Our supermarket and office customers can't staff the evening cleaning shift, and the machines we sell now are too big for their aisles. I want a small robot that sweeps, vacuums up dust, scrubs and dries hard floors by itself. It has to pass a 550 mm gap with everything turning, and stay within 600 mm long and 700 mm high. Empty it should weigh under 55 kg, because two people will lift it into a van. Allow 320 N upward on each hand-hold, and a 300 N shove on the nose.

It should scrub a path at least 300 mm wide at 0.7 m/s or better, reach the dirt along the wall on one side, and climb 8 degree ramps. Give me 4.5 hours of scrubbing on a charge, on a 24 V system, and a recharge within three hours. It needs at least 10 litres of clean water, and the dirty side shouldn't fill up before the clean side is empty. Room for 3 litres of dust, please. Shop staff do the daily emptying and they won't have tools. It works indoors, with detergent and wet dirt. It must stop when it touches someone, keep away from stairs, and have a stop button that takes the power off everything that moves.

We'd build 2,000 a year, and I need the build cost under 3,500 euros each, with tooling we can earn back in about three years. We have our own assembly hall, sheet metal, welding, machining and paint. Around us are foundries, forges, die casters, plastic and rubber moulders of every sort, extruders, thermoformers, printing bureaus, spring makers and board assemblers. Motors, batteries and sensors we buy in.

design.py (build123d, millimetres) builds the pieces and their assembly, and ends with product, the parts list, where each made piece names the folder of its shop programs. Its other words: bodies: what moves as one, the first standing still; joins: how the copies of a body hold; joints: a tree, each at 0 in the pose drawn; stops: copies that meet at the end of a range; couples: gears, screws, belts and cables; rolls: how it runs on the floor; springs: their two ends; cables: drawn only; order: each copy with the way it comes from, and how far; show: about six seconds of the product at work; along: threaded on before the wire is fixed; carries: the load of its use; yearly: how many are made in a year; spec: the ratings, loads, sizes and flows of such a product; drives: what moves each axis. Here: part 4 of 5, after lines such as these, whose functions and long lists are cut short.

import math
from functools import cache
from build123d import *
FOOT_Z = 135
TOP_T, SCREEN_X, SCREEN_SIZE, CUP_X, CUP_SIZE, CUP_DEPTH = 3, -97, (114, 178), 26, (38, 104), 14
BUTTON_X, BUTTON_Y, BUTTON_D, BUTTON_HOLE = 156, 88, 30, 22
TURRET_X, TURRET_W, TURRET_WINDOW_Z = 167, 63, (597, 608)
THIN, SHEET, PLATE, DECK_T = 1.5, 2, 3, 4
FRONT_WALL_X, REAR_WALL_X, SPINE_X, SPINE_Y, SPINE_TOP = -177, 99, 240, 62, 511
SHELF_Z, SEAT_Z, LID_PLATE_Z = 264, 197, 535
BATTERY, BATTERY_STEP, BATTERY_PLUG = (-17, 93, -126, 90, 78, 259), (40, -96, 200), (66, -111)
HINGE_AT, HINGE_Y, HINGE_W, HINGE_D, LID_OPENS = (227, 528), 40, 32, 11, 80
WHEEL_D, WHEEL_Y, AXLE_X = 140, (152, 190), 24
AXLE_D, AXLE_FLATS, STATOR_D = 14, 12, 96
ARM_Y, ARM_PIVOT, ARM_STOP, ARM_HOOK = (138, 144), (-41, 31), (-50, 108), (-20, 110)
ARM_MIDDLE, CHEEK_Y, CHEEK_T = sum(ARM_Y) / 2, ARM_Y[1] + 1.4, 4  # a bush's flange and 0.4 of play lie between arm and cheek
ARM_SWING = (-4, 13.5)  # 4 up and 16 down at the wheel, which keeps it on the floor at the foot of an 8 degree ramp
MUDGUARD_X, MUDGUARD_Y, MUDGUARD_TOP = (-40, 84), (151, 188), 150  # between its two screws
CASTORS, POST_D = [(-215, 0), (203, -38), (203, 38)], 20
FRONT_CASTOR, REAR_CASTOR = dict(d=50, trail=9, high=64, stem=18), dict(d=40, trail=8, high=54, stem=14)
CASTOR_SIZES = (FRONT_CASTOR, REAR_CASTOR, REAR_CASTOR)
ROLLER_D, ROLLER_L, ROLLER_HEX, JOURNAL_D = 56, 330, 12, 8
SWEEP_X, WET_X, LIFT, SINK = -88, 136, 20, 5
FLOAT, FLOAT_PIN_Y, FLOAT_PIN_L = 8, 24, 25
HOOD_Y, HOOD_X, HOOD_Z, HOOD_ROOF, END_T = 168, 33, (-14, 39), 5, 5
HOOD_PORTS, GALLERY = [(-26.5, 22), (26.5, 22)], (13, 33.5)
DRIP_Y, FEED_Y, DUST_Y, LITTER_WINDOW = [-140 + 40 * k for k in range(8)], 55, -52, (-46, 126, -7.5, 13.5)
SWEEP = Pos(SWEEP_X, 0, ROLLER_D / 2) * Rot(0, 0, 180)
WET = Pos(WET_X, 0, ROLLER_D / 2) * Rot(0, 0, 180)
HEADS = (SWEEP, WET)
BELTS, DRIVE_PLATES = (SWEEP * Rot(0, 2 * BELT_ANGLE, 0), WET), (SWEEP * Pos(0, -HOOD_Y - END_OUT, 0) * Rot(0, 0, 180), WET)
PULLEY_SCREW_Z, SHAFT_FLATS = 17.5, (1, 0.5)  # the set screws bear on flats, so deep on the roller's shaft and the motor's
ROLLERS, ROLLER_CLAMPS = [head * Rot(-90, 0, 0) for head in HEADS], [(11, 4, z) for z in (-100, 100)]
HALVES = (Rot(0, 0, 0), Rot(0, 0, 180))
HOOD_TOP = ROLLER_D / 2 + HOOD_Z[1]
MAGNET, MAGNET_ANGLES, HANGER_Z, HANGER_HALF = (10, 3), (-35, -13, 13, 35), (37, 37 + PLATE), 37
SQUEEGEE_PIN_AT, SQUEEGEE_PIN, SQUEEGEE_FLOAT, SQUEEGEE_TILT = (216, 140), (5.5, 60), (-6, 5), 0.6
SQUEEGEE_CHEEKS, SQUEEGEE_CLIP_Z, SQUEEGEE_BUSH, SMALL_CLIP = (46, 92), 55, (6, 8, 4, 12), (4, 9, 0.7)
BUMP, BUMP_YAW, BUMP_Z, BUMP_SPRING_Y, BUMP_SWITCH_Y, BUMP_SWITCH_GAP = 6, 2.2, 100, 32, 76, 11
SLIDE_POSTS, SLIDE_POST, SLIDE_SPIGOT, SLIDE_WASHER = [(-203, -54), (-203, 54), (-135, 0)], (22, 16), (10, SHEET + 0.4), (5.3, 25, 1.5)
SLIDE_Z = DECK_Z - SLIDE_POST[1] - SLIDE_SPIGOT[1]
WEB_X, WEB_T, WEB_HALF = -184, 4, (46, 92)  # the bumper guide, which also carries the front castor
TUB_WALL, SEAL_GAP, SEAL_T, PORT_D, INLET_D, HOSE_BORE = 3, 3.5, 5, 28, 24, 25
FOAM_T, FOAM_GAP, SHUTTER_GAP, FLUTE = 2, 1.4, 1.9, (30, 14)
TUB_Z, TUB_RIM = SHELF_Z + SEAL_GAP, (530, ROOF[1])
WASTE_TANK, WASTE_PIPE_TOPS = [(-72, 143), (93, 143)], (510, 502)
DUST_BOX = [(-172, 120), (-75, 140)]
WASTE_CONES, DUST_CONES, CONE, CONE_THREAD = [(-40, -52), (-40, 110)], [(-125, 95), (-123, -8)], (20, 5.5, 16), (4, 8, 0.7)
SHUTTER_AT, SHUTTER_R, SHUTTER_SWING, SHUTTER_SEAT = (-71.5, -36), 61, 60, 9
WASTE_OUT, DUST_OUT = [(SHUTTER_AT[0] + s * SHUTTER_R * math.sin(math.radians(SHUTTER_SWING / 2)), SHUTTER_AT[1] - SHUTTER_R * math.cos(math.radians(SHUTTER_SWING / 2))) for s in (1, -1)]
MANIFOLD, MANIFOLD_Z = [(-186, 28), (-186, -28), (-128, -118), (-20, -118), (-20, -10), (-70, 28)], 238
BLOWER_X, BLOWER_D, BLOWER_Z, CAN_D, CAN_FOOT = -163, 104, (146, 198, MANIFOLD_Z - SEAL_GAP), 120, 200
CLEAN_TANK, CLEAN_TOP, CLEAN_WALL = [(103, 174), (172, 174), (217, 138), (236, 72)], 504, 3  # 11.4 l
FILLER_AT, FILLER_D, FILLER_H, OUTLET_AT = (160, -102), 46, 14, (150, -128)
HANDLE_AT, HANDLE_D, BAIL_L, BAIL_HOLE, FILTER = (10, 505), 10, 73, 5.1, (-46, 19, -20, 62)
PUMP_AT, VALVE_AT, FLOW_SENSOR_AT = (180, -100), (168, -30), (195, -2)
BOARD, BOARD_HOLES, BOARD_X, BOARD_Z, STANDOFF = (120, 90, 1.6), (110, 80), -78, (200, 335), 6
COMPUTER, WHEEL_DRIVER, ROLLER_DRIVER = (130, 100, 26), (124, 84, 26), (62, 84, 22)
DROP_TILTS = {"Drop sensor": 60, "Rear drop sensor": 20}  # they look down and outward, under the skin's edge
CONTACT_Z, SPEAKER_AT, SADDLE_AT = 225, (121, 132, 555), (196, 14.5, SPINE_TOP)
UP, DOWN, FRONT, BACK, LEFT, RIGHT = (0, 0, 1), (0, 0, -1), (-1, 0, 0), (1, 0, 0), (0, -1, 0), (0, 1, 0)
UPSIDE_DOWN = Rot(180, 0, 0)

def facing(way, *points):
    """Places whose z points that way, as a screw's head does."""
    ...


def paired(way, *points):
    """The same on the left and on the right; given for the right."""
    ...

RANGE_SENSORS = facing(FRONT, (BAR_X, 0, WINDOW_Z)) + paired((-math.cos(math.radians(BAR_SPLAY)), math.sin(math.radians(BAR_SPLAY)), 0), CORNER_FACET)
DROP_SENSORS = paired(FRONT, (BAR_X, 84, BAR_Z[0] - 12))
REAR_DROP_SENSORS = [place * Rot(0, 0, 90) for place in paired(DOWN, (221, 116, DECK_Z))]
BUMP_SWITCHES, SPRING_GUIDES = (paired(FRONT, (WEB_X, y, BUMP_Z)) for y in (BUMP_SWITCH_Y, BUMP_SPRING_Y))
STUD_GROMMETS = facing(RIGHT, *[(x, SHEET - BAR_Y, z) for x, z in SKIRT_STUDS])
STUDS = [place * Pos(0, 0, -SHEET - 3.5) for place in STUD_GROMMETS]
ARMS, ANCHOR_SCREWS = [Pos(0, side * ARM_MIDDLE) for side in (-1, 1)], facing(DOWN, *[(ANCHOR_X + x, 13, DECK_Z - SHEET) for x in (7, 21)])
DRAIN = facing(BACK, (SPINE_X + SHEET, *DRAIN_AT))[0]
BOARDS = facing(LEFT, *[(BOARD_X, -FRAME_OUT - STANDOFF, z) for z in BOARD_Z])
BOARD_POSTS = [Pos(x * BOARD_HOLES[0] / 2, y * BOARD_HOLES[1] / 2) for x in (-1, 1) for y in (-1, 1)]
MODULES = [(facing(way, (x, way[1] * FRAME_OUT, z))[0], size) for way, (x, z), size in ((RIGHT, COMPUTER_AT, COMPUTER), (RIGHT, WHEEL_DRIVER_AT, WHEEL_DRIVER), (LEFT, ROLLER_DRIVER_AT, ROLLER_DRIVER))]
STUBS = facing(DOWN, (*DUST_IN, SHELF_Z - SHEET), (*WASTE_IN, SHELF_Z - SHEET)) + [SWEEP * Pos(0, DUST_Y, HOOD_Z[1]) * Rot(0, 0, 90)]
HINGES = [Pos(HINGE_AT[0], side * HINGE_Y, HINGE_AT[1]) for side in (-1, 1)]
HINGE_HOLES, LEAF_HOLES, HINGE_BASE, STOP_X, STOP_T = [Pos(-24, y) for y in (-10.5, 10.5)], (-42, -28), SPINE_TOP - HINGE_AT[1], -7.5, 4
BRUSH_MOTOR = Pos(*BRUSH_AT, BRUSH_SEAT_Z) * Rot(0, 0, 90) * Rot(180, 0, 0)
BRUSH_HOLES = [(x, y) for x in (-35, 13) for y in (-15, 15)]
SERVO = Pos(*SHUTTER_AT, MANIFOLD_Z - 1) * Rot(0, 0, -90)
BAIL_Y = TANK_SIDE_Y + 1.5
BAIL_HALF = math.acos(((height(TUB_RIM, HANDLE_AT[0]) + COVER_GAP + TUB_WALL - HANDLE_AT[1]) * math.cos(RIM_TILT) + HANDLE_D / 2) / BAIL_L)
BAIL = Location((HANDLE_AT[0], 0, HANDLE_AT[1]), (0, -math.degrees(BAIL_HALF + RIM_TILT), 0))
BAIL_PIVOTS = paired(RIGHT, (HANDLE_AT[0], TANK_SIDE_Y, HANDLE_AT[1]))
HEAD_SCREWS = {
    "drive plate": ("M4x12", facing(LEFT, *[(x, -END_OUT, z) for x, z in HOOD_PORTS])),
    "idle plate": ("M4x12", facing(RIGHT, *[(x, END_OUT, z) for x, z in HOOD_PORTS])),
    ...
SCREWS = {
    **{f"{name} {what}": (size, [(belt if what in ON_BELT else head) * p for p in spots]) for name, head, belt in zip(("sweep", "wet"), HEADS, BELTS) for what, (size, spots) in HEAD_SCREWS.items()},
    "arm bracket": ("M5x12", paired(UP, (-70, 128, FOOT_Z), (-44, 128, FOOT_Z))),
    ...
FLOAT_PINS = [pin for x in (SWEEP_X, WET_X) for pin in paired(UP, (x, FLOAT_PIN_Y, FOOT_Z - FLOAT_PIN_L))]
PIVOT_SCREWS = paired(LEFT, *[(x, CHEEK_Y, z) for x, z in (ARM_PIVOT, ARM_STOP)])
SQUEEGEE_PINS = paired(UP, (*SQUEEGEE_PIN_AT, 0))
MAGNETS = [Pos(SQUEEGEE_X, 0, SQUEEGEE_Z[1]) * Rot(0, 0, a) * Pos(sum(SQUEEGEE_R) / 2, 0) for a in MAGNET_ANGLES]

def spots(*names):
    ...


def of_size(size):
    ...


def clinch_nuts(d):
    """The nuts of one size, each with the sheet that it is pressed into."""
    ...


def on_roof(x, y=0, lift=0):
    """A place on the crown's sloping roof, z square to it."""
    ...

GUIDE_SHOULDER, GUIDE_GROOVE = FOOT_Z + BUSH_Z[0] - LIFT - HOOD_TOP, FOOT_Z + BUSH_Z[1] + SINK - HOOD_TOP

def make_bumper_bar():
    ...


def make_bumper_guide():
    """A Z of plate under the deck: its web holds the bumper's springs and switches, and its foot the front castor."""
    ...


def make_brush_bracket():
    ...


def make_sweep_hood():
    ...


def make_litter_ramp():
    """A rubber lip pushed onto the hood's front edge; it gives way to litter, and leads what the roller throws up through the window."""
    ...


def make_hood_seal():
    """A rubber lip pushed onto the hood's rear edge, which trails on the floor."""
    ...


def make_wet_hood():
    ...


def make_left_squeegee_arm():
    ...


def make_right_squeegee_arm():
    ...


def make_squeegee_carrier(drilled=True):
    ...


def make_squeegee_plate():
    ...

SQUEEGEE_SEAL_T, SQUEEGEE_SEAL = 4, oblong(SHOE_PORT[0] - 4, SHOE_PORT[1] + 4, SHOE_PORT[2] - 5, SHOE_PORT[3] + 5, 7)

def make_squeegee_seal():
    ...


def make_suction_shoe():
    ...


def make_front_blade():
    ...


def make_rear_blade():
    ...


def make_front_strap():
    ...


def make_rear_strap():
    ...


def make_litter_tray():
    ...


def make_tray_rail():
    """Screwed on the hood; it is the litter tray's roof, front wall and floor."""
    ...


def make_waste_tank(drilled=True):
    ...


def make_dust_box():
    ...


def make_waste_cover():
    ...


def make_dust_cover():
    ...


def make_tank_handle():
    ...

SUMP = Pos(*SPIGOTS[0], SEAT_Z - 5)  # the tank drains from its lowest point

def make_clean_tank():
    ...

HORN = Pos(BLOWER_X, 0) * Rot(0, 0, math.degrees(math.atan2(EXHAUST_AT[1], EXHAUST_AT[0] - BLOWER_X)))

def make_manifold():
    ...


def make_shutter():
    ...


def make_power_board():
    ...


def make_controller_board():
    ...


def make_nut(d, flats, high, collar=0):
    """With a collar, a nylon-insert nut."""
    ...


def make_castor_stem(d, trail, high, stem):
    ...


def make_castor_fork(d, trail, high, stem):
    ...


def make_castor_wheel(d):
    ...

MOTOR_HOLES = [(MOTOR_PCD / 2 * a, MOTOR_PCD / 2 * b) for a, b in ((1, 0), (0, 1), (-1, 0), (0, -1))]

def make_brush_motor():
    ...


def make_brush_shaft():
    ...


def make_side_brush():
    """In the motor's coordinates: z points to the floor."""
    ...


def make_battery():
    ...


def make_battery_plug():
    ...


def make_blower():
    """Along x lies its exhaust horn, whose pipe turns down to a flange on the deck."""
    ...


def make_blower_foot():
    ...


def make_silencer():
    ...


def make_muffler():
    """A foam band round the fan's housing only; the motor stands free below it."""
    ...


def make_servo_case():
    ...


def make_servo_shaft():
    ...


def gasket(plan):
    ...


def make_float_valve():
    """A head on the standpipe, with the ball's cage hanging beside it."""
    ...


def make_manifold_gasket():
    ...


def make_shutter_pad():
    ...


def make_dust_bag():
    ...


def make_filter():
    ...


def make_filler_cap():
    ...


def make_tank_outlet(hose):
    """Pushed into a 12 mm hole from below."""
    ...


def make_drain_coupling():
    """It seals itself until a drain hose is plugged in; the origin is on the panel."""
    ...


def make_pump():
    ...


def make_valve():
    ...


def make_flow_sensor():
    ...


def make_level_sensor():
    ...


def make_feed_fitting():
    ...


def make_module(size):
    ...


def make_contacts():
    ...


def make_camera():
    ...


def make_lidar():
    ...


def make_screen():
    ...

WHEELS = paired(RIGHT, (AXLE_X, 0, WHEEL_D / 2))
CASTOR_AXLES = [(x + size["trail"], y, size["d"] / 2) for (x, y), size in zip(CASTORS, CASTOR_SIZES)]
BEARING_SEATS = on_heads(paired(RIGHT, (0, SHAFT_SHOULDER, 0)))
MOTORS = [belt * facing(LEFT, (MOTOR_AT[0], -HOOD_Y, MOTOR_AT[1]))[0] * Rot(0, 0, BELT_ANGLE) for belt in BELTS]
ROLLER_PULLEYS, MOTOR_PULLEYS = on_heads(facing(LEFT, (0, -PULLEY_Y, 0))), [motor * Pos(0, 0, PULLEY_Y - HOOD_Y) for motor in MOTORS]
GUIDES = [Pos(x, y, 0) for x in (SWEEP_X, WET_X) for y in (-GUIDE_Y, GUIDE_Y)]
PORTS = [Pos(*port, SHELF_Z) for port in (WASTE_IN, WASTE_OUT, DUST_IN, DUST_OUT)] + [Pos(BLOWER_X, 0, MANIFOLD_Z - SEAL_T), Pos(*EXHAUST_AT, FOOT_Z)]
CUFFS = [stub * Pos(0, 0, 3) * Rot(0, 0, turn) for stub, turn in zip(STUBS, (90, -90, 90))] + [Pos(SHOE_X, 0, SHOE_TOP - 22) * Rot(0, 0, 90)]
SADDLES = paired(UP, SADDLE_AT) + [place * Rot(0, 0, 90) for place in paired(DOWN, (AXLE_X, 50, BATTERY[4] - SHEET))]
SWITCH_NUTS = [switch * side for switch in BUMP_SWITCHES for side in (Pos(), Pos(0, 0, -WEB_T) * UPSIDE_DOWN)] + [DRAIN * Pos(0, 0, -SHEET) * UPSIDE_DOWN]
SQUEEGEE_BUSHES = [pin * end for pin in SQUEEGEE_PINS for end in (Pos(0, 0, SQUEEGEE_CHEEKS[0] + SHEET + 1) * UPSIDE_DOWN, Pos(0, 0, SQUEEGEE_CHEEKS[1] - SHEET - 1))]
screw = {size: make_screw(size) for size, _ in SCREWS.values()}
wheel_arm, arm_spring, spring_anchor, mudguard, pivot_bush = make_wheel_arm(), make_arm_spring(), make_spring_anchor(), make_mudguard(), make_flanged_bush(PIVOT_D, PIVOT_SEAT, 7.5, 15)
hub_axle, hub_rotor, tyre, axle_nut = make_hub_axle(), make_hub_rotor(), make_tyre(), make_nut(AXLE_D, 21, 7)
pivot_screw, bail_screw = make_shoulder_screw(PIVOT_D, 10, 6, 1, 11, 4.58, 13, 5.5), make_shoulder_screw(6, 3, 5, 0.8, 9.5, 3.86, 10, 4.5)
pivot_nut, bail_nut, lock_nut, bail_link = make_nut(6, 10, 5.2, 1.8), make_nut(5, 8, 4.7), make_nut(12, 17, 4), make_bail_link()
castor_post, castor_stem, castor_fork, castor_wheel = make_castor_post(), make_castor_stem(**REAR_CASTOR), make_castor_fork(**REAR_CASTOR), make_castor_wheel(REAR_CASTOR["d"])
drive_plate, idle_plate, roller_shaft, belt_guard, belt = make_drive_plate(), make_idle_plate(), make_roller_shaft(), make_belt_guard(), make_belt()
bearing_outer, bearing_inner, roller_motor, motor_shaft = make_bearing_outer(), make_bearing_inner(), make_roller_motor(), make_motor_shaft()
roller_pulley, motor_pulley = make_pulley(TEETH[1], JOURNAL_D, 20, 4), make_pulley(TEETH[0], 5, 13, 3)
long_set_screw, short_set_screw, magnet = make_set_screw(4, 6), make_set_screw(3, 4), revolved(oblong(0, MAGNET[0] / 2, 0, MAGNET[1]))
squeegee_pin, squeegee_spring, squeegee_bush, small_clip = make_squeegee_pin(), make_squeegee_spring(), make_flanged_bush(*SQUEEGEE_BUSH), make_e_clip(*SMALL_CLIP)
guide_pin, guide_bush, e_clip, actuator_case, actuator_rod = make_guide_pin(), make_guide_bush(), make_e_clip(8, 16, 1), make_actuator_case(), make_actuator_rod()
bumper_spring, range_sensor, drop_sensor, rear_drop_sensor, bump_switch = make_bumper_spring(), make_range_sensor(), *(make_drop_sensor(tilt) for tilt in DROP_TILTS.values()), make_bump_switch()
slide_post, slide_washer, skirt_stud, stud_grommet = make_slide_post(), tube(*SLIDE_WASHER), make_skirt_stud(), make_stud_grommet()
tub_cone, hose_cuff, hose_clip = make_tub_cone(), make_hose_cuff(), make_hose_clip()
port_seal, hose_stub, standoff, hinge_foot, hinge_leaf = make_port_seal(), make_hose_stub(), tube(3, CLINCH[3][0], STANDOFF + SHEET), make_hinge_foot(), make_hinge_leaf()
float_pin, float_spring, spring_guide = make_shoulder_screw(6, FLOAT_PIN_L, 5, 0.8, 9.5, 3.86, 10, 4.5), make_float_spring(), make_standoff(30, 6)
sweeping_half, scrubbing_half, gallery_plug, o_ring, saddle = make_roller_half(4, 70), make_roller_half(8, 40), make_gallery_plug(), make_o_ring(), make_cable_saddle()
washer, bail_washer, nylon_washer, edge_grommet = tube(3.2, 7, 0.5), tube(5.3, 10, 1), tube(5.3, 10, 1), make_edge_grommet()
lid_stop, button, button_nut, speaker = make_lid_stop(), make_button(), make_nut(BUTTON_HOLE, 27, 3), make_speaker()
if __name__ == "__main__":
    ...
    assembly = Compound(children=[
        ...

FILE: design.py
        *[place * Pos(0, 0, -CHEEK_T) * UPSIDE_DOWN * pivot_nut for place in PIVOT_SCREWS],  # Pivot nut
        *[place * arm_spring for place in paired(BACK, (ARM_HOOK[0], ARM_MIDDLE, ARM_HOOK[1]))],  # Arm spring
        *[place * spring_anchor for place in ARMS],  # Spring anchor
        *[place * mudguard for place in (Location((sum(MUDGUARD_X), 0, 0), (0, 0, 180)), Location())],  # Mudguard
        *[place * hub_axle for place in WHEELS],  # Hub stator
        *[place * hub_rotor for place in WHEELS],  # Hub rotor
        *[place * tyre for place in WHEELS],  # Tyre
        *[place * Pos(0, 0, ARM_Y[0] - 7) * axle_nut for place in WHEELS],  # Axle nut
        Location((*CASTORS[0], 0)) * make_castor_stem(**FRONT_CASTOR),  # Front castor stem-1
        Location((*CASTORS[0], 0)) * make_castor_fork(**FRONT_CASTOR),  # Front castor fork-1
        Location(CASTOR_AXLES[0], (90, 0, 0)) * make_castor_wheel(FRONT_CASTOR["d"]),  # Front castor wheel-1
        Location((*CASTORS[0], FRONT_CASTOR["high"] + WEB_T)) * make_nut(10, 16, 8.4, 3),  # Castor nut-1
        *[Location((x, y, REAR_CASTOR["high"])) * castor_post for x, y in CASTORS[1:]],  # Castor post
        *[Location((x, y, 0)) * castor_stem for x, y in CASTORS[1:]],  # Castor stem
        *[Location((x, y, 0)) * castor_fork for x, y in CASTORS[1:]],  # Castor fork
        *[Location(axle, (90, 0, 0)) * castor_wheel for axle in CASTOR_AXLES[1:]],  # Castor wheel
        Location() * make_bumper_bar(),  # Bumper bar-1
        Location() * make_bumper_guide(),  # Bumper guide-1
        *[Location((x, y, SLIDE_Z)) * slide_post for x, y in SLIDE_POSTS],  # Slide post
        *[Location((x, y, SLIDE_Z - SLIDE_WASHER[2])) * slide_washer for x, y in SLIDE_POSTS],  # Slide washer
        *[place * bumper_spring for place in SPRING_GUIDES],  # Bumper spring
        *[place * spring_guide for place in SPRING_GUIDES],  # Spring guide
        *[place * bump_switch for place in BUMP_SWITCHES],  # Bump switch
        *[place * lock_nut for place in SWITCH_NUTS],  # Lock nut
        *[place * skirt_stud for place in STUDS],  # Skirt stud
        *[place * stud_grommet for place in STUD_GROMMETS],  # Stud grommet
        *[place * range_sensor for place in RANGE_SENSORS],  # Range sensor
        *[place * drop_sensor for place in DROP_SENSORS],  # Drop sensor
        *[place * rear_drop_sensor for place in REAR_DROP_SENSORS],  # Rear drop sensor
        Location() * make_brush_bracket(),  # Brush bracket-1
        BRUSH_MOTOR * make_brush_motor(),  # Brush motor-1
        BRUSH_MOTOR * make_brush_shaft(),  # Brush shaft-1
        BRUSH_MOTOR * make_side_brush(),  # Side brush-1
        SWEEP * make_sweep_hood(),  # Sweep hood-1
        WET * make_wet_hood(),  # Wet hood-1
        *[place * drive_plate for place in DRIVE_PLATES],  # Drive plate
        *[head * idle_plate for head in HEADS],  # Idle plate

        *[place * bearing_outer for place in BEARING_SEATS],  # Bearing outer ring
        *[place * bearing_inner for place in BEARING_SEATS],  # Bearing inner ring
        *[place * roller_shaft for place in ROLLERS],  # Roller shaft
        *[ROLLERS[0] * half * sweeping_half for half in HALVES],  # Sweeping roller half
        *[ROLLERS[1] * half * scrubbing_half for half in HALVES],  # Scrubbing roller half
        SWEEP * make_litter_ramp(),  # Litter ramp-1
        SWEEP * make_hood_seal(),  # Hood seal-1
        *[place * UPSIDE_DOWN * washer for place in spots("sweep roller motor", "wet roller motor")],  # Motor washer
        *[place * float_pin for place in FLOAT_PINS],  # Float pin
        *[place * float_spring for place in FLOAT_PINS],  # Float spring
        *[place * roller_motor for place in MOTORS],  # Roller motor
        *[place * motor_shaft for place in MOTORS],  # Motor rotor
        *[place * roller_pulley for place in ROLLER_PULLEYS],  # Roller pulley
        *[place * motor_pulley for place in MOTOR_PULLEYS],  # Motor pulley
        *[place * facing(BACK, (JOURNAL_D / 2 - SHAFT_FLATS[0] + 6, 0, PULLEY_SCREW_Z))[0] * long_set_screw for place in ROLLER_PULLEYS],  # Set screw M4
        *[place * facing(BACK, (2.5 - SHAFT_FLATS[1] + 4, 0, PULLEY_SCREW_Z))[0] * short_set_screw for place in MOTOR_PULLEYS],  # Set screw M3
        *[place * belt for place in BELTS],  # Belt
        *[place * belt_guard for place in BELTS],  # Belt guard
        *[place * Pos(0, 0, HOOD_TOP) * guide_pin for place in GUIDES],  # Guide pin
        *[place * Pos(0, 0, FOOT_Z) * guide_bush for place in GUIDES],  # Guide bush
        *[place * Pos(0, 0, HOOD_TOP + GUIDE_GROOVE) * e_clip for place in GUIDES],  # E-clip
        *[Location((x, 0, 0)) * actuator_case for x in (SWEEP_X, WET_X)],  # Lift actuator
        *[Location((x, 0, 0)) * actuator_rod for x in (SWEEP_X, WET_X)],  # Lift rod
        WET * make_left_squeegee_arm(),  # Left squeegee arm-1
        WET * make_right_squeegee_arm(),  # Right squeegee arm-1
        Location() * make_squeegee_carrier(),  # Squeegee carrier-1
        Location() * make_suction_shoe(),  # Suction shoe-1
        Location() * make_front_blade(),  # Front blade-1
        Location() * make_rear_blade(),  # Rear blade-1
        Location() * make_front_strap(),  # Front strap-1
        Location() * make_rear_strap(),  # Rear strap-1
        Location() * make_squeegee_plate(),  # Squeegee plate-1
        Location((0, 0, HANGER_Z[0] - SQUEEGEE_SEAL_T)) * make_squeegee_seal(),  # Squeegee seal-1
        *[place * Pos(0, 0, z) * magnet for z in (0, -MAGNET[1]) for place in MAGNETS],  # Magnet
        *[place * Pos(0, 0, HANGER_Z[1]) * squeegee_pin for place in SQUEEGEE_PINS],  # Squeegee pin
        *[place * Pos(0, 0, SQUEEGEE_CLIP_Z) * small_clip for place in SQUEEGEE_PINS],  # Small E-clip
        *[place * Pos(0, 0, SQUEEGEE_CLIP_Z + SMALL_CLIP[2]) * squeegee_spring for place in SQUEEGEE_PINS],  # Squeegee spring
        *[place * squeegee_bush for place in SQUEEGEE_BUSHES],  # Squeegee bush
        WET * Pos(GALLERY[0], FEED_Y, HOOD_Z[1]) * make_feed_fitting(),  # Feed fitting-1
        *[WET * place * gallery_plug for place in paired(RIGHT, (GALLERY[0], HOOD_Y, GALLERY[1]))],  # Gallery plug
        SWEEP * make_tray_rail(),  # Tray rail-1
        SWEEP * make_litter_tray(),  # Litter tray-1
        *[Location((x, y, SHELF_Z)) * tub_cone for x, y in WASTE_CONES + DUST_CONES],  # Tub cone
        Location() * make_waste_tank(),  # Waste tank-1
        Location() * make_waste_cover(),  # Waste cover-1
        Location() * gasket(WASTE_TANK),  # Waste gasket-1
        BAIL * Location((0, -BAIL_Y, BAIL_L), (-90, 0, 0)) * make_tank_handle(),  # Tank handle-1
        *[BAIL * Location((0, y, 0), (90, 0, 0)) * bail_link for y in (-BAIL_Y, BAIL_Y + SHEET)],  # Bail link
        *[place * bail_washer for place in BAIL_PIVOTS],  # Bail washer
        *[place * Pos(0, 0, 1) * bail_screw for place in BAIL_PIVOTS],  # Bail screw
        *[place * Pos(0, 0, -TUB_WALL - 1.06) * UPSIDE_DOWN * bail_nut for place in BAIL_PIVOTS],  # Bail nut
        Location() * make_level_sensor(),  # Level sensor-1
        Location((*WASTE_OUT, WASTE_PIPE_TOPS[1])) * make_float_valve(),  # Float valve-1
        Location() * make_dust_box(),  # Dust box-1
        Location() * make_dust_cover(),  # Dust cover-1
        Location() * gasket(DUST_BOX),  # Dust gasket-1
        Location() * make_dust_bag(),  # Dust bag-1
        Location((*DUST_OUT, TUB_Z + TUB_WALL)) * make_filter(),  # Filter-1
        Location() * make_clean_tank(),  # Clean tank-1
        Location((*FILLER_AT, CLEAN_TOP + FILLER_H)) * make_filler_cap(),  # Filler cap-1
        Location((*OUTLET_AT, SEAT_Z)) * make_tank_outlet(6),  # Tank outlet-1
        SUMP * make_tank_outlet(10),  # Drain outlet-1
        DRAIN * make_drain_coupling(),  # Drain coupling-1
        Location((*FLOW_SENSOR_AT, FOOT_Z)) * make_flow_sensor(),  # Flow sensor-1
        Location((*PUMP_AT, FOOT_Z)) * make_pump(),  # Pump-1
        Location((*VALVE_AT, FOOT_Z)) * make_valve(),  # Water valve-1
        *[place * port_seal for place in PORTS],  # Port seal
        *[place * hose_stub for place in STUBS],  # Hose stub
        *[place * Pos(0, 0, 0.5) * o_ring for place in STUBS],  # O-ring
        *[place * hose_cuff for place in CUFFS],  # Hose cuff
        *[place * Pos(0, 0, 13) * hose_clip for place in CUFFS],  # Hose clip
        *[place * Pos(0, 0, -TUB_WALL - 1.06) * nylon_washer for place in BAIL_PIVOTS],  # Sealing washer
        Location() * make_manifold(),  # Manifold-1
        Location() * make_manifold_gasket(),  # Manifold gasket-1
        Location((*SHUTTER_AT, MANIFOLD_Z), (0, 0, -90 - SHUTTER_SWING / 2)) * make_shutter(),  # Shutter-1
        Location((*DUST_OUT, SHELF_Z - SHEET - SHUTTER_GAP)) * make_shutter_pad(),  # Shutter pad-1
        SERVO * make_servo_case(),  # Servo-1
        SERVO * Rot(0, 0, -SHUTTER_SWING / 2) * make_servo_shaft(),  # Servo shaft-1
        HORN * make_blower(),  # Blower-1
        Location((BLOWER_X, 0, FOOT_Z)) * make_blower_foot(),  # Blower foot-1
        Location() * make_silencer(),  # Silencer-1
        Location((BLOWER_X, 0, 0)) * make_muffler(),  # Muffler-1
        Location() * make_battery(),  # Battery-1
        Location((*BATTERY_PLUG, BATTERY_STEP[2])) * make_battery_plug(),  # Battery plug-1
        BOARDS[0] * make_power_board(),  # Power board-1
        BOARDS[1] * make_controller_board(),  # Controller board-1
        *[board * post * Pos(0, 0, -STANDOFF - SHEET) * standoff for board in BOARDS for post in BOARD_POSTS],  # Standoff
        MODULES[0][0] * make_module(COMPUTER),  # Computer-1
        MODULES[1][0] * make_module(WHEEL_DRIVER),  # Wheel driver-1
        MODULES[2][0] * make_module(ROLLER_DRIVER),  # Roller driver-1
        facing(BACK, (SPINE_X + SHEET, 0, CONTACT_Z))[0] * make_contacts(),  # Charging contacts-1
        Location() * make_camera(),  # Camera-1
        Location((TURRET_X, 0, LID_PLATE_Z + SHEET)) * make_lidar(),  # Lidar-1
        on_roof(SCREEN_X) * make_screen(),  # Screen-1
        on_roof(BUTTON_X, BUTTON_Y, TOP_T) * button,  # Stop button-1
        on_roof(BUTTON_X, -BUTTON_Y, TOP_T) * button,  # Power button-1
        *[on_roof(BUTTON_X, y, -3) * button_nut for y in (BUTTON_Y, -BUTTON_Y)],  # Button nut
        *[place * speaker for place in paired(RIGHT, (SPEAKER_AT[0], SPEAKER_AT[1] + SHEET, SPEAKER_AT[2]))],  # Speaker
        *[place * Pos(0, 0, HINGE_BASE + 3) * lid_stop for place in HINGES],  # Lid stop
        *[place * saddle for place in SADDLES],  # Cable saddle
        *[place * hinge_foot for place in HINGES],  # Hinge foot
        *[place * hinge_leaf for place in HINGES],  # Hinge leaf
        *[place * screw["M3x6"] for place in of_size("M3x6")],  # Screw M3x6
        *[place * screw["M3x8"] for place in of_size("M3x8")],  # Screw M3x8
        *[place * screw["M3x10"] for place in of_size("M3x10")],  # Screw M3x10
        *[place * screw["M3x12"] for place in of_size("M3x12")],  # Screw M3x12
        *[place * screw["M4x6"] for place in of_size("M4x6")],  # Screw M4x6
        *[place * screw["M4x8"] for place in of_size("M4x8")],  # Screw M4x8
        *[place * screw["M4x10"] for place in of_size("M4x10")],  # Screw M4x10
        *[place * screw["M4x12"] for place in of_size("M4x12")],  # Screw M4x12
        *[place * screw["M5x8"] for place in of_size("M5x8")],  # Screw M5x8
        *[place * screw["M5x12"] for place in of_size("M5x12")],  # Screw M5x12
        *[place * screw["M5x25"] for place in of_size("M5x25")],  # Screw M5x25
        *[place * screw["M8x16"] for place in of_size("M8x16")],  # Screw M8x16
        *[place * screw["2.9x13"] for place in of_size("2.9x13")],  # Screw 2.9x13
        *[place * screw["3.5x13"] for place in of_size("3.5x13")],  # Screw 3.5x13
        *[place * screw["3.5x16"] for place in of_size("3.5x16")],  # Screw 3.5x16
    ])


# ---------------------------------------------------------------- the product
def copies(name, *numbers):
    return [f"{name}-{k}" for k in numbers]


def one(*names, k=1):
    return [f"{name}-{k}" for name in names]


def named_screws(*sets, side=0):
    """The copies of these sets of screws, with their places."""
    found, count = [], {}
    for name, (size, places) in SCREWS.items():
        for place in places:
            count[size] = count.get(size, 0) + 1
            if name in sets and place.position.Y * side >= 0:
                found.append((f"Screw {size}-{count[size]}", place))
    return found


def screws(*sets):
    return [name for name, _ in named_screws(*sets)]


def rounded(vector, digits=3):
    return [round(v, digits) + 0 for v in vector]


def put(names, way=None, travel=40, **words):
    return {"put": [names] if isinstance(names, str) else names, **({"from": list(way), "travel": travel} if way else {}), **words}


def by_way(placed, travel):
    """The steps that put these copies in, one for each way that they point."""
    ways = {}
    for name, place in placed:
        ways.setdefault(tuple(rounded(Plane(place).z_dir)), []).append(name)
    return [put(names, way, travel) for way, names in ways.items()]


def screwed(*sets, side=0, travel=18):
    return by_way(named_screws(*sets, side=side), travel)


def group(name, *steps):
    return {"group": name, "steps": list(steps)}


def nuts_in(sheet):
    return [(f"Clinch nut M{d}-{k}", place) for d in (4, 5) for k, (holder, place) in enumerate(clinch_nuts(d), 1) if holder == sheet]


def with_nuts(sheet, *steps):
    """A sheet gets its clinch nuts on the bench."""
    return group(sheet.lower(), put(f"{sheet}-1"), *by_way(nuts_in(sheet), 8), *steps)


def made(material, finish, *names, **words):
    return {name: {"folder": name.lower().replace(" ", "_"), "material": material, "finish": finish, **words} for name in names}


def bought(name, finish, grams, material=None, **words):
    return {"bought": name, "finish": finish, "grams": grams, **({"material": material} if material else {}), **words}


PITCHES = {3: 0.5, 3.5: -1.3, 4: 0.7, 5: 0.8, 6: 1, 8: 1.25, 10: 1.5, 12: 1, 14: 1.5, 22: 1}


def thread(male, d, start, end):
    return {"male": male, "d": d, "pitch": PITCHES[d], "from": rounded(start), "to": rounded(end)}


def tapped_in(places, d, start, end):
    return [thread(False, d, (p * Pos(0, 0, start)).position, (p * Pos(0, 0, end)).position) for p in places]


def stud(d, start, end):
    return [thread(True, d, (0, 0, start), (0, 0, end))]


DARK, GREY, BLUE, BLACK, ZINC = "#2b2c2e plastic", "#6b6d70 plastic", "#7d869f paint", "#0c0c0e plastic", "zinc steel"
HUB_MOTOR = "brushless hub motor 24 V 150 W, 6.5 N m (12 peak), with encoder, holding brake, two sealed bearings and a 140 mm tyre"
FRONT_UNIT, REAR_UNIT = (f"swivel castor {size['d']} mm, zinc plated, polyurethane wheel, sealed ball race, M10 stem, {kg} kg" for size, kg in ((FRONT_CASTOR, 40), (REAR_CASTOR, 30)))
ROLLER_MOTOR = "brushless motor 42 mm, 24 V 105 W, 4000 rpm, 0.25 N m, with Hall sensors"
ACTUATOR = "linear actuator 24 V 10 W, 150 N, 10 mm/s, 25 mm stroke, self-locking screw, with limit switches"
GEAR_MOTOR = "worm gear motor 58 x 40, 24 V 15 W, 200 rpm, 0.35 N m"
SERVO_UNIT = "sealed servo 40 x 20, 5 V 5 W, 1 N m"
TORQUE_HINGE = "concealed torque hinge 2 N m, with a stop tail"
FLANGED_BEARING = "flanged ball bearing F608-2RS, clearance C3, stainless, 8 x 22 x 7"
# The sizes of screw that the wet head, the squeegee and the waste tank's bail take are stainless
WET_SIZES = {size for name, (size, _) in SCREWS.items() if name.startswith(("wet", "squeegee", "shoe", "handle")) or name.endswith("strap")}
HALF_THREADS = tapped_in([HALVES[1] * p for p in facing(RIGHT, *ROLLER_CLAMPS)], 3, -4.15, -13)

PIECES = {
    **made("PC-ABS", DARK, "Front shell", "Bumper", "Left skirt", "Right skirt", "Left corner cover", "Right corner cover", "Tail cover"),
    **made("PC-ABS", GREY, "Collar", "Crown"),
    **made("PC-ABS", BLUE, "Left panel", "Right panel", "Rear panel"),
    **made("PC", BLACK, "Top panel", "Left insert", "Right insert", "Camera bezel"),
    **made("ABS", "chrome", "Cup rim", "Finger cup", "Turret", "Turret cap"),
    **made("ABS", "black plastic", "Belt guard", "Hose stub", "Manifold", "Squeegee carrier", "Suction shoe", "Shutter", "Waste cover", "Dust cover"),
    **made("PP", "grey plastic", "Waste tank", "Dust box"),
    **made("PP", "black plastic", "Litter tray"),
    **made("acetal (POM)", "white plastic", "Slide post", "Tub cone"),
    **made("HDPE", "white plastic", "Clean tank"),
    **made("galvanised steel DX51D", ZINC, "Deck", "Left frame", "Right frame", "Front wall", "Rear wall", "Tank seat", "Spine", "Cradle", "Lid plate"),
    **made("galvanised steel DX51D", ZINC, "Left arm bracket", "Right arm bracket", "Bumper bar", "Bumper guide", "Brush bracket", "Lid stop", "Mudguard", "Tray rail", "Spring anchor"),
    **made("galvanised steel DX51D", "grey paint", "Shelf"),
    **made("mild steel S235", ZINC, "Wheel arm", "Cross tube"),
    **made("spring steel", ZINC, "Arm spring", "Bumper spring", "Float spring"),
    **made("stainless steel 304", "stainless steel", "Squeegee spring"),
    **made("aluminium 6061-T6", "aluminium", "Castor post", "Tank handle"),
    **made("aluminium 6063-T6", "aluminium", "Sweep hood", "Wet hood"),
    **made("aluminium 5052-H32", "aluminium", "Drive plate", "Idle plate"),
    **made("stainless steel 303", "stainless steel", "Roller shaft", "Squeegee pin"),
    **made("stainless steel 420", "stainless steel", "Guide pin"),
    **made("stainless steel 304", "stainless steel", "Left squeegee arm", "Right squeegee arm", "Squeegee plate", "Front strap", "Rear strap", "Bail link"),
    **made("rubber NR", "#c0281e rubber", "Front blade", "Rear blade"),
    **made("rubber EPDM", "black rubber", "Litter ramp", "Hood seal"),
    **made("foam", "black rubber", "Port seal", "Squeegee seal", "Nose pad"),
    **made("FR4", "green plastic", "Power board", "Controller board"),
    "Hub stator": bought(HUB_MOTOR, "steel", 1250, threads=stud(AXLE_D, ARM_Y[0] - 9, ARM_Y[0])),
    "Hub rotor": bought(HUB_MOTOR, "dark grey paint", 750),
    "Tyre": bought(HUB_MOTOR, "black rubber", 230, "rubber"),
    "Axle nut": {"bought": "ISO4035 M14x1.5"},
    "Pivot bush": bought("flanged plain bush 8 x 10 x 7.5, polymer", "#d9c98a plastic", 0.5, "PA6"),
    "Squeegee bush": bought("flanged plain bush 6 x 8 x 4, polymer", "#d9c98a plastic", 0.2, "PA6"),
    "Pivot screw": bought("shoulder screw 8 x 10, M6, ISO 7379, 12.9", "blackened steel", 11, threads=stud(6, -2.6, -11)),
    "Bail screw": bought("shoulder screw 6 x 3, M5, stainless", "stainless steel", 4, threads=stud(5, -2.6, -9.5)),
    "Float pin": bought("shoulder screw 6 x 25, M5, stainless", "stainless steel", 9, threads=stud(5, -2.6, -9.5)),
    "Pivot nut": {"bought": "ISO7040 M6"},
    "Bail nut": {"bought": "ISO4032 M5", "finish": "stainless steel"},
    "Bail washer": {"bought": "ISO7089 M5", "finish": "stainless steel"},
    "Castor nut": {"bought": "ISO7040 M10"},
    "Lock nut": bought("thin lock nut M12 x 1, 17 across flats, nickel-plated brass", "nickel", 4, threads=tapped_in([Pos()], 12, 0, 4)),
    "Front castor stem": bought(FRONT_UNIT, ZINC, 37, threads=stud(10, FRONT_CASTOR["high"], FRONT_CASTOR["high"] + FRONT_CASTOR["stem"])),
    "Front castor fork": bought(FRONT_UNIT, ZINC, 65),
    "Front castor wheel": bought(FRONT_UNIT, "grey rubber", 35),
    "Castor stem": bought(REAR_UNIT, ZINC, 35, threads=stud(10, REAR_CASTOR["high"], REAR_CASTOR["high"] + REAR_CASTOR["stem"])),
    "Castor fork": bought(REAR_UNIT, ZINC, 55),
    "Castor wheel": bought(REAR_UNIT, "grey rubber", 22),
    "Spring guide": bought("male-female hexagon standoff M3 x 30 + 6, 5.5 across flats, brass", "brass", 6, threads=stud(3, -0.75, -6) + tapped_in([Pos()], 3, 30, 24)),
    "Slide washer": bought("mudguard washer 5.3 x 25 x 1.5, stainless", "stainless steel", 5.5),
    "Skirt stud": bought("snap stud 8 mm with a 3.5 x 8 self-tapping shank", ZINC, 5, threads=stud(3.5, 0, -8)),
    "Stud grommet": bought("rubber grommet for a 12 mm hole, 12 x 8, 2 mm panel", "black rubber", 0.95, "rubber EPDM"),
    "Standoff": {"bought": "STANDOFF M3x8"},
    "Bump switch": bought("inductive proximity sensor M12 x 50, 24 V 10 mA, NPN open collector, 8 mm range, IP67", "nickel", 28, threads=stud(12, -9, 35.5)),
    "Range sensor": bought("multi-zone laser range sensor 5 V 0.5 W, 60 degrees, for obstacles and the floor ahead", BLACK, 30, threads=tapped_in([Pos(x, 0) for x in (-14, 14)], 3, 0, 6)),
    **{name: bought(f"infrared drop sensor 5 V 0.1 W, lenses at {tilt} degrees", BLACK, 6, threads=tapped_in([Pos(x, 0) for x in (-6, 6)], 3, 0, 6)) for name, tilt in DROP_TILTS.items()},
    "Brush motor": bought(GEAR_MOTOR, ZINC, 377, threads=tapped_in([Pos(*p) for p in BRUSH_HOLES], 4, 0, -6)),
    "Brush shaft": bought(GEAR_MOTOR, "steel", 13, threads=tapped_in([Pos()], 4, 15, 6)),
    "Side brush": bought("side brush 170 mm, three nylon arms, hub for an 8 mm D shaft", "black plastic", 30, "PA6"),
    "Bearing outer ring": bought(FLANGED_BEARING, "stainless steel", 9),
    "Bearing inner ring": bought(FLANGED_BEARING, "stainless steel", 4),
    "Sweeping roller half": bought("half of a split roller brush 56 x 330, four rows of nylon bristles, for a 12 mm hexagon", "#30343c plastic", 115, "PP", threads=HALF_THREADS),
    "Scrubbing roller half": bought("half of a split roller brush 56 x 330, eight rows of nylon bristles, for a 12 mm hexagon", "#30343c plastic", 140, "PP", threads=HALF_THREADS),
    "Motor washer": {"bought": "ISO7089 M3"},
    "Roller motor": bought(ROLLER_MOTOR, "black paint", 620, threads=tapped_in([Pos(*p) for p in MOTOR_HOLES], 3, 0, -6)),
    "Motor rotor": bought(ROLLER_MOTOR, "steel", 130),
    "Roller pulley": bought("timing pulley GT2, 48 teeth, 12 mm belt, bore 8", "aluminium", 30, threads=tapped_in(facing(BACK, (0, 0, PULLEY_SCREW_Z)), 4, 4, 10)),
    "Motor pulley": bought("timing pulley GT2, 16 teeth, 12 mm belt, bore 5", "aluminium", 5, threads=tapped_in(facing(BACK, (0, 0, PULLEY_SCREW_Z)), 3, 2.5, 6.5)),
    "Set screw M4": {"bought": "ISO4026 M4x6"},
    "Set screw M3": {"bought": "ISO4026 M3x4"},
    "Belt": bought("timing belt GT2, 200 x 12", "black rubber", 3, "rubber CR"),
    "Guide bush": bought("long linear ball bush 10 x 19 x 55, centre flange, stainless, sealed", "stainless steel", 85),
    "E-clip": {"bought": "DIN6799 8"},
    "Small E-clip": {"bought": "DIN6799 4", "finish": "stainless steel"},
    "Magnet": {"bought": "MAGNET 10x3"},
    "Lift actuator": bought(ACTUATOR, "aluminium", 210, threads=tapped_in([Pos(0, y, FOOT_Z - FLOAT_PIN_L) for y in (-FLOAT_PIN_Y, FLOAT_PIN_Y)], 5, 0, -10)),
    "Lift rod": bought(ACTUATOR, "stainless steel", 40, threads=tapped_in([Pos(0, 0, HOOD_TOP)], 5, 0, 12)),
    "Clinch nut M4": {"bought": "CLINCH M4"},
    "Clinch nut M5": {"bought": "CLINCH M5"},
    "Sealing washer": {"bought": "NYLON M5"},
    "O-ring": {"bought": "ORING 24x2", "material": "rubber EPDM"},
    "Manifold gasket": bought("self-adhesive closed-cell EPDM foam tape 4 x 2, 520 long", "grey rubber", 1, "foam"),
    "Shutter pad": bought("self-adhesive felt pad 33 x 2", "grey fabric", 0.5, "felt"),
    "Cable saddle": bought("self-adhesive nylon cable saddle 18 x 18", "white plastic", 0.8, "PA6"),
    "Large grommet": bought("nylon snap-in cable grommet for a 20 mm hole, 4 mm panel", "black plastic", 0.8, "PA6", flexible=True),
    "Small grommet": bought("nylon snap-in cable grommet for a 12 mm hole, 4 mm panel", "black plastic", 0.4, "PA6", flexible=True),
    "Edge grommet": bought("rubber edge grommet for a 64 x 80 opening, 2 mm panel", "black rubber", 4, "rubber EPDM"),
    "Gallery plug": bought("EPDM plug for a 4.5 mm bore, 8 long", "black rubber", 0.2, "rubber EPDM"),
    "Feed fitting": bought("push-in fitting M5 for 6 mm tube, stainless 316", "stainless steel", 6, threads=stud(5, 0, -3)),
    "Waste gasket": bought("self-adhesive closed-cell EPDM foam tape 4 x 3, 860 long", "grey rubber", 3, "foam"),
    "Dust gasket": bought("self-adhesive closed-cell EPDM foam tape 4 x 3, 670 long", "grey rubber", 2, "foam"),
    "Float valve": bought("float cage with shut-off ball and a soft push-on socket, for a 28 mm pipe", "white plastic", 20, "TPE"),
    "Dust bag": bought("nonwoven dust bag with a rubber collar", "white fabric", 45, "fabric"),
    "Filter": bought("pleated HEPA filter 82 x 65 x 22, with a foam rim", "white plastic", 35),
    "Filler cap": bought("vented plug cap for a 39 mm neck", "blue rubber", 14, "TPE"),
    "Tank outlet": bought("push-in tank outlet with strainer, 12 mm hole to 6 mm tube", "black rubber", 4, "rubber EPDM"),
    "Drain outlet": bought("push-in tank outlet, 12 mm hole to 10 mm tube", "black rubber", 3, "rubber EPDM"),
    "Drain coupling": bought("self-sealing panel coupling M12 x 1 for 10 mm tube, acetal", "white plastic", 6, "acetal (POM)", threads=stud(12, 0, -9)),
    "Hose cuff": bought("soft cuff of a 25 mm suction hose, 31 x 26", "grey rubber", 8, "rubber EPDM"),
    "Hose clip": bought("worm-drive hose clip 20-32 x 9, DIN 3017, stainless", "stainless steel", 14),
    "Level sensor": bought("capacitive level sensor 5 V 5 mA, senses through a tank's wall", "black plastic", 12),
    "Flow sensor": bought("Hall flow sensor 5 V 10 mA, 0.05 to 1 l/min", "black plastic", 25),
    "Pump": bought("diaphragm water pump 24 V 5 W, 0.3 l/min", "black plastic", 120),
    "Water valve": bought("solenoid water valve 24 V 3 W, normally shut", "black plastic", 70),
    "Servo": bought(SERVO_UNIT, "black plastic", 55),
    "Servo shaft": bought(SERVO_UNIT, "brass", 3, threads=tapped_in([Pos()], 3, SHUTTER_SEAT + 1, SHUTTER_SEAT - 5)),
    "Blower": bought("brushless bypass suction blower 24 V 250 W, 16 kPa, tangential outlet, with its own cooling fan, driver and tacho output", "grey plastic", 900),
    "Blower foot": bought("closed-cell foam ring 50 x 34 x 12", "dark grey rubber", 2, "foam"),
    "Silencer": bought("foam-lined exhaust silencer 96 x 36 x 31, for a 28 mm port", "black plastic", 35, "PP"),
    "Muffler": bought("acoustic foam band for a 104 mm blower", "dark grey rubber", 5, "foam"),
    "Battery": bought("sealed lithium iron phosphate battery 24 V 40 Ah, with protection board, thermistor and 60 A fuse", "#1d2f52 plastic", 9000, threads=tapped_in(spots("battery"), 5, -SHEET, -SHEET - 9)),
    "Battery plug": bought("keyed two-pole battery plug 24 V 60 A, with a pull grip", "red plastic", 45),
    "Computer": bought("navigation computer 12 V 15 W, with inertial unit, wireless LAN, cellular radio and separate supply pins for its lidar port", "black paint", 520),
    "Wheel driver": bought("dual brushless servo driver 24 V, 2 x 15 A (30 A peak), CAN, with brake outputs", "black paint", 420),
    "Roller driver": bought("dual brushless driver 24 V, 2 x 8 A (15 A peak), CAN", "black paint", 170),
    "Charging contacts": bought("docking contact block, two plated poles, 30 V 25 A", "black plastic", 60),
    "Camera": bought("depth and colour camera pair 5 V 4 W, USB", BLACK, 140, threads=tapped_in(spots("camera"), 4, -4, -12)),
    "Lidar": bought("2D lidar 12 V 3 W, 360 degrees", BLACK, 170, threads=tapped_in([Pos(d, d) for d in (-14, 14)], 3, 0, 6)),
    "Screen": bought("touch screen 7 inch, 1024 x 600, 12 V 4 W, with cover glass", BLACK, 230),
    "Stop button": bought("latching stop button 22 mm, two normally closed contacts, 24 V 3 A", "#d01820 plastic", 35, threads=stud(BUTTON_HOLE, 0, -14)),
    "Power button": bought("latching push button 22 mm, 24 V 3 A", BLACK, 35, threads=stud(BUTTON_HOLE, 0, -14)),
    "Button nut": bought("panel nut M22 x 1", "nickel", 6, threads=tapped_in([Pos()], BUTTON_HOLE, 0, 3)),
    "Speaker": bought("speaker 28 mm, 8 ohm 2 W", "black plastic", 8),
    "Hinge foot": bought(TORQUE_HINGE, "black paint", 35),
    "Hinge leaf": bought(TORQUE_HINGE, "black paint", 30, threads=tapped_in([Pos(x, 0, LID_PLATE_Z - HINGE_AT[1]) for x in LEAF_HOLES], 4, 0, -5)),
    # Metric screws on the running gear, the heads and the shafts go in with medium threadlocker
    **{f"Screw {size}": {"bought": f"{'ISO7045' if 'M3' in size else 'ISO7380' if 'M' in size else 'TAPPING'} {size}", **({"finish": "stainless steel"} if size in WET_SIZES else {})} for size, _ in SCREWS.values()},
}


def motor_washers(k):
    return copies("Motor washer", *range(4 * k - 3, 4 * k + 1))


def head_body(name, k):
    ends = (2 * k - 1, 2 * k)
    return [f"{name.capitalize()} hood-1", *one("Drive plate", "Idle plate", "Roller motor", "Belt", "Belt guard", "Lift rod", k=k), *copies("Bearing outer ring", *ends),
            *copies("Guide pin", *ends), *copies("E-clip", *ends), *motor_washers(k), *screws(*[f"{name} {what}" for what in HEAD_SCREWS])]


BLADE_UNIT = one("Squeegee carrier", "Front blade", "Rear blade", "Front strap", "Rear strap") + copies("Magnet", 5, 6, 7, 8) + screws("front strap", "rear strap")
DECK_GROMMETS = copies("Large grommet", 1, 2, 3, 4) + copies("Small grommet", 1, 2, 3)
SIDES, HEAD_NAMES = list(enumerate(("left", "right"), 1)), list(enumerate(("sweep", "wet"), 1))
CASTOR_PARTS = {"front": one("Front castor stem", "Front castor fork", "Front castor wheel"), **{side: one("Castor stem", "Castor fork", "Castor wheel", k=k) for k, side in SIDES}}
BRUSHES = ("Sweeping roller half", "Scrubbing roller half")
NUT_SHEETS = sorted({sheet for d in (4, 5) for sheet, _ in clinch_nuts(d)})
BODIES = {
    "frame": ["Deck-1"],
    "axle": ["Cross tube-1"] + [name for k in (1, 2) for name in one("Wheel arm", "Hub stator", "Axle nut", "Pivot bush", k=k)],
    **{f"{side} wheel": one("Hub rotor", "Tyre", k=k) for k, side in SIDES},
    **{f"{name} castor": [fork] for name, (_, fork, _) in CASTOR_PARTS.items()},
    **{f"{name} castor wheel": [wheel] for name, (_, _, wheel) in CASTOR_PARTS.items()},
    **{f"{name} actuator": one("Lift actuator", k=k) + copies("Float pin", 2 * k - 1, 2 * k) for k, name in HEAD_NAMES},
    "sweep head": head_body("sweep", 1) + one("Litter ramp", "Hood seal", "Tray rail", "Litter tray") + one("Hose stub", "O-ring", "Hose cuff", "Hose clip", k=3) + screws("hood stub", "tray rail"),
    "wet head": head_body("wet", 2) + one("Feed fitting", "Left squeegee arm", "Right squeegee arm") + copies("Gallery plug", 1, 2) + copies("Squeegee bush", 1, 2, 3, 4) + screws("squeegee arm"),
    "squeegee": one("Squeegee plate", "Squeegee seal", "Suction shoe") + one("Hose cuff", "Hose clip", k=4) + copies("Squeegee pin", 1, 2) + copies("Small E-clip", 1, 2) + copies("Magnet", 1, 2, 3, 4)
                + screws("squeegee pin", "shoe") + BLADE_UNIT,
    **{f"{name} roller": copies(BRUSHES[k - 1], 1, 2) + one("Roller shaft", "Roller pulley", "Set screw M4", k=k) + copies("Bearing inner ring", 2 * k - 1, 2 * k) + screws(f"{name} roller") for k, name in HEAD_NAMES},
    **{f"{name} rotor": one("Motor rotor", "Motor pulley", "Set screw M3", k=k) for k, name in HEAD_NAMES},
    "side brush": one("Brush shaft", "Side brush") + screws("side brush"),
    "shutter": one("Servo shaft", "Shutter", "Shutter pad") + screws("shutter"),
    "bumper": one("Bumper bar", "Bumper", "Nose pad", "Left skirt", "Right skirt") + [name for k in (1, 2, 3) for name in one("Range sensor", "Skirt stud", "Stud grommet", k=k)] + copies("Drop sensor", 1, 2)
              + screws("bumper", "skirt", "range sensor", "drop sensor"),
    "bail": ["Tank handle-1", *copies("Bail link", 1, 2), *screws("handle")],
    "lid": one("Crown", "Top panel", "Cup rim", "Finger cup", "Turret", "Turret cap", "Lid plate", "Lidar", "Screen", "Stop button", "Power button")
           + [name for k in (1, 2) for name in one("Button nut", "Speaker", "Hinge leaf", k=k)] + screws("hinge leaf", "crown", "turret", "lidar") + [nut for nut, _ in nuts_in("Lid plate")],
}


def hinge(name, on, at, axis, **words):
    return {"name": name, "type": "hinge", "on": on, "moves": name, "at": rounded(at), "axis": list(axis), **words}


def slide(name, on, moves, at, axis, low, high):
    return {"name": name, "type": "slide", "on": on, "moves": moves, "at": rounded(at), "axis": list(axis), "range": [low, high]}


def turn_slide(name, on, at, axis, about, slides, turns, after):
    return {"name": name, "type": "turn-slide", "on": on, "moves": name, "at": rounded(at), "axis": list(axis), "about": list(about), "range": {"slide": list(slides), "turn": [-turns, turns]}, "after": after}


BAIL_SWING = round(2 * math.degrees(BAIL_HALF), 1)

JOINTS = [
    hinge("axle", "frame", (ARM_PIVOT[0], 0, ARM_PIVOT[1]), RIGHT, range=list(ARM_SWING)),
    *[hinge(f"{side} wheel", "axle", (AXLE_X, sign * sum(WHEEL_Y) / 2, WHEEL_D / 2), LEFT) for sign, side in ((-1, "left"), (1, "right"))],
    *[hinge(f"{name} castor", "frame", (x, y, size["high"] - 6), UP) for name, (x, y), size in zip(CASTOR_PARTS, CASTORS, CASTOR_SIZES)],
    *[hinge(f"{name} castor wheel", f"{name} castor", axle, LEFT) for name, axle in zip(CASTOR_PARTS, CASTOR_AXLES)],
    *[slide(f"{name} float", "frame", f"{name} actuator", (HEADS[k - 1].position.X, 0, FOOT_Z), UP, 0, FLOAT) for k, name in HEAD_NAMES],
    *[slide(f"{name} lift", f"{name} actuator", f"{name} head", (HEADS[k - 1].position.X, 0, FOOT_Z), UP, -SINK, LIFT) for k, name in HEAD_NAMES],
    turn_slide("squeegee", "wet head", (SQUEEGEE_PIN_AT[0], 0, sum(SQUEEGEE_CHEEKS) / 2), UP, BACK, SQUEEGEE_FLOAT, SQUEEGEE_TILT, {"wet lift": LIFT}),
    # Both rollers turn against the travel; the sweeping one throws litter ahead, up the ramp
    *[hinge(f"{name} roller", f"{name} head", HEADS[k - 1].position, RIGHT) for k, name in HEAD_NAMES],
    *[hinge(f"{name} rotor", f"{name} head", MOTORS[k - 1].position, RIGHT) for k, name in HEAD_NAMES],
    hinge("side brush", "frame", BRUSH_MOTOR.position, UP),
    hinge("shutter", "frame", (*SHUTTER_AT, MANIFOLD_Z), UP, range=[0, SHUTTER_SWING]),  # at 0 the waste tank is under suction, at the other end the dust box
    turn_slide("bumper", "frame", (*SLIDE_POSTS[2], SLIDE_Z), BACK, UP, (0, BUMP), BUMP_YAW, {"bumper.slide": BUMP / 2}),
    hinge("bail", "frame", BAIL.position, RIGHT, range=[0, BAIL_SWING], after={"lid": LID_OPENS}, holds_by="hand"),
    hinge("lid", "frame", (HINGE_AT[0], 0, HINGE_AT[1]), RIGHT, range=[0, LID_OPENS], holds_by=["Hinge foot-1", "Hinge leaf-1"]),
]
STOPS = [
    *[{"joint": "axle", "at": at, "between": ["Wheel arm-1", "Pivot screw-2"]} for at in ARM_SWING],
    *[{"joint": f"{name} float", "at": 0, "between": [f"Float pin-{2 * k}", "Deck-1"]} for k, name in HEAD_NAMES],
    *[{"joint": f"{name} float", "at": FLOAT, "between": [f"Lift actuator-{k}", "Deck-1"]} for k, name in HEAD_NAMES],
    *[{"joint": f"{name} lift", "at": -SINK, "between": one("E-clip", "Guide bush", k=2 * k)} for k, name in HEAD_NAMES],
    *[{"joint": f"{name} lift", "at": LIFT, "between": one("Guide pin", "Guide bush", k=2 * k)} for k, name in HEAD_NAMES],
    {"joint": "squeegee.slide", "at": SQUEEGEE_FLOAT[0], "between": one("Small E-clip", "Squeegee bush")},
    {"joint": "squeegee.slide", "at": SQUEEGEE_FLOAT[1], "between": one("Squeegee plate", "Squeegee bush")},
    *[{"joint": "bumper.slide", "at": at, "between": one("Bumper bar", "Slide post")} for at in (0, BUMP)],
    *[{"joint": "bail", "at": at, "between": one("Tank handle", "Waste cover")} for at in (0, BAIL_SWING)],
    {"joint": "lid", "at": 0, "between": one("Crown", "Collar")},
    {"joint": "lid", "at": LID_OPENS, "between": one("Hinge leaf", "Lid stop")},
]
DRIVES = [
    *[{"joint": f"{side} wheel", "by": one("Hub stator", "Hub rotor", k=k), "rated": 6.5, "peak": 12, "speed": 655, "brake": True} for k, side in SIDES],
    *[{"joint": f"{name} roller", "by": one("Roller motor", "Motor rotor", k=k), "rated": 0.75, "peak": 1.8, "speed": 6 * rpm} for (k, name), rpm in zip(HEAD_NAMES, (1200, 600))],
    *[{"joint": f"{name} lift", "by": one("Lift actuator", "Lift rod", k=k), "rated": 150, "peak": 200, "speed": 10} for k, name in HEAD_NAMES],
    {"joint": "side brush", "by": one("Brush motor", "Brush shaft"), "rated": 0.35, "peak": 1, "speed": 1200},
    {"joint": "shutter", "by": one("Servo", "Servo shaft"), "rated": 0.5, "peak": 1, "speed": 300},
]
JOINS = [
    *[[*pair, "glue"] for pair in (one("Left insert", "Front shell"), one("Right insert", "Front shell"), one("Top panel", "Crown"), one("Screen", "Crown"), one("Cup rim", "Crown"), one("Finger cup", "Crown"), one("Turret cap", "Turret"), one("Nose pad", "Bumper"))],
    *[[speaker, "Lid plate-1", "glue"] for speaker in copies("Speaker", 1, 2)],
    *[[seal, "Shelf-1", "glue"] for seal in copies("Port seal", 1, 2, 3, 4)],
    ["Port seal-5", "Manifold-1", "glue"],
    *[[seal, "Deck-1", "glue"] for seal in ("Port seal-6", "Blower foot-1")],
    *[[*one(*pair), "glue"] for pair in (("Squeegee seal", "Squeegee plate"), ("Level sensor", "Rear wall"))],
    ["Suction shoe-1", "Squeegee plate-1", "glue"],  # a bead of sealant
    *[join for k in (1, 2, 3, 4) for join in ([f"Magnet-{k}", "Squeegee plate-1", "glue"], [f"Magnet-{k + 4}", "Squeegee carrier-1", "glue"], [*copies("Magnet", k, k + 4), "magnet"])],
    *[[*one(*pair), "glue"] for pair in (("Waste gasket", "Waste cover"), ("Dust gasket", "Dust cover"), ("Manifold gasket", "Shelf"), ("Shutter pad", "Shutter"))],
    *[[f"Cable saddle-{k}", sheet, "glue"] for k, sheet in enumerate(one("Spine", "Spine", "Cradle", "Cradle"), 1)],
    *[["Cross tube-1", arm, "weld"] for arm in copies("Wheel arm", 1, 2)],
    *[[lip, "Sweep hood-1", "clamp"] for lip in one("Litter ramp", "Hood seal")],
    [*one("Litter tray", "Tray rail"), "snap"],
    *[join for k in (1, 2, 3) for join in ([f"Stud grommet-{k}", "Bumper bar-1", "snap"], [*one("Skirt stud", "Stud grommet", k=k), "snap"])],
    *[join for k, spigot in enumerate([*copies("Hose stub", 1, 2, 3), "Suction shoe-1"], 1) for join in ([f"Hose cuff-{k}", spigot, "press"], [*one("Hose clip", "Hose cuff", k=k), "clamp"])],
    *[[*one("Pivot bush", "Wheel arm", k=k), "press"] for k in (1, 2)],
    *[[f"Squeegee bush-{2 * k - end}", f"{side.capitalize()} squeegee arm-1", "press"] for k, side in SIDES for end in (0, 1)],
    *[[f"Bearing outer ring-{2 * k - end}", f"{plate}-{k}", "press"] for k in (1, 2) for end, plate in ((1, "Drive plate"), (0, "Idle plate"))],
    *[[f"Bearing inner ring-{2 * k - end}", f"Roller shaft-{k}", "press"] for k in (1, 2) for end in (0, 1)],
    *[[nut, f"{sheet}-1", "press"] for sheet in NUT_SHEETS for nut, _ in nuts_in(sheet)],
    *[[post, "Left frame-1", "press"] for post in copies("Standoff", *range(1, 9))],
    *[[grommet, "Deck-1", "snap"] for grommet in DECK_GROMMETS],
    *[[f"Edge grommet-{k}", f"{side.capitalize()} frame-1", "snap"] for k, side in SIDES],
    *[[plug, "Wet hood-1", "press"] for plug in copies("Gallery plug", 1, 2)],
    *[[*one(*pair), "press"] for pair in (("Float valve", "Waste tank"), ("Dust bag", "Dust box"), ("Filler cap", "Clean tank"), ("Tank outlet", "Clean tank"),
                                          ("Drain outlet", "Clean tank"), ("Muffler", "Manifold"), ("Blower", "Muffler"), ("Battery plug", "Battery"))],
    *[[*one(*pair), "rests"] for pair in (("Waste tank", "Shelf"), ("Dust box", "Shelf"), ("Clean tank", "Tank seat"), ("Waste gasket", "Waste tank"), ("Dust gasket", "Dust box"), ("Filter", "Dust box"))],
]


def hub_steps(k, out, inward):
    return [put(f"Pivot bush-{k}", out), put(one("Hub stator", "Hub rotor", "Tyre", k=k), out), put(f"Axle nut-{k}", inward)]


def pivot_steps(k, out, inward):
    return [put(copies("Pivot screw", 2 * k - 1, 2 * k), inward), put(copies("Pivot nut", 2 * k - 1, 2 * k), out, 50)]
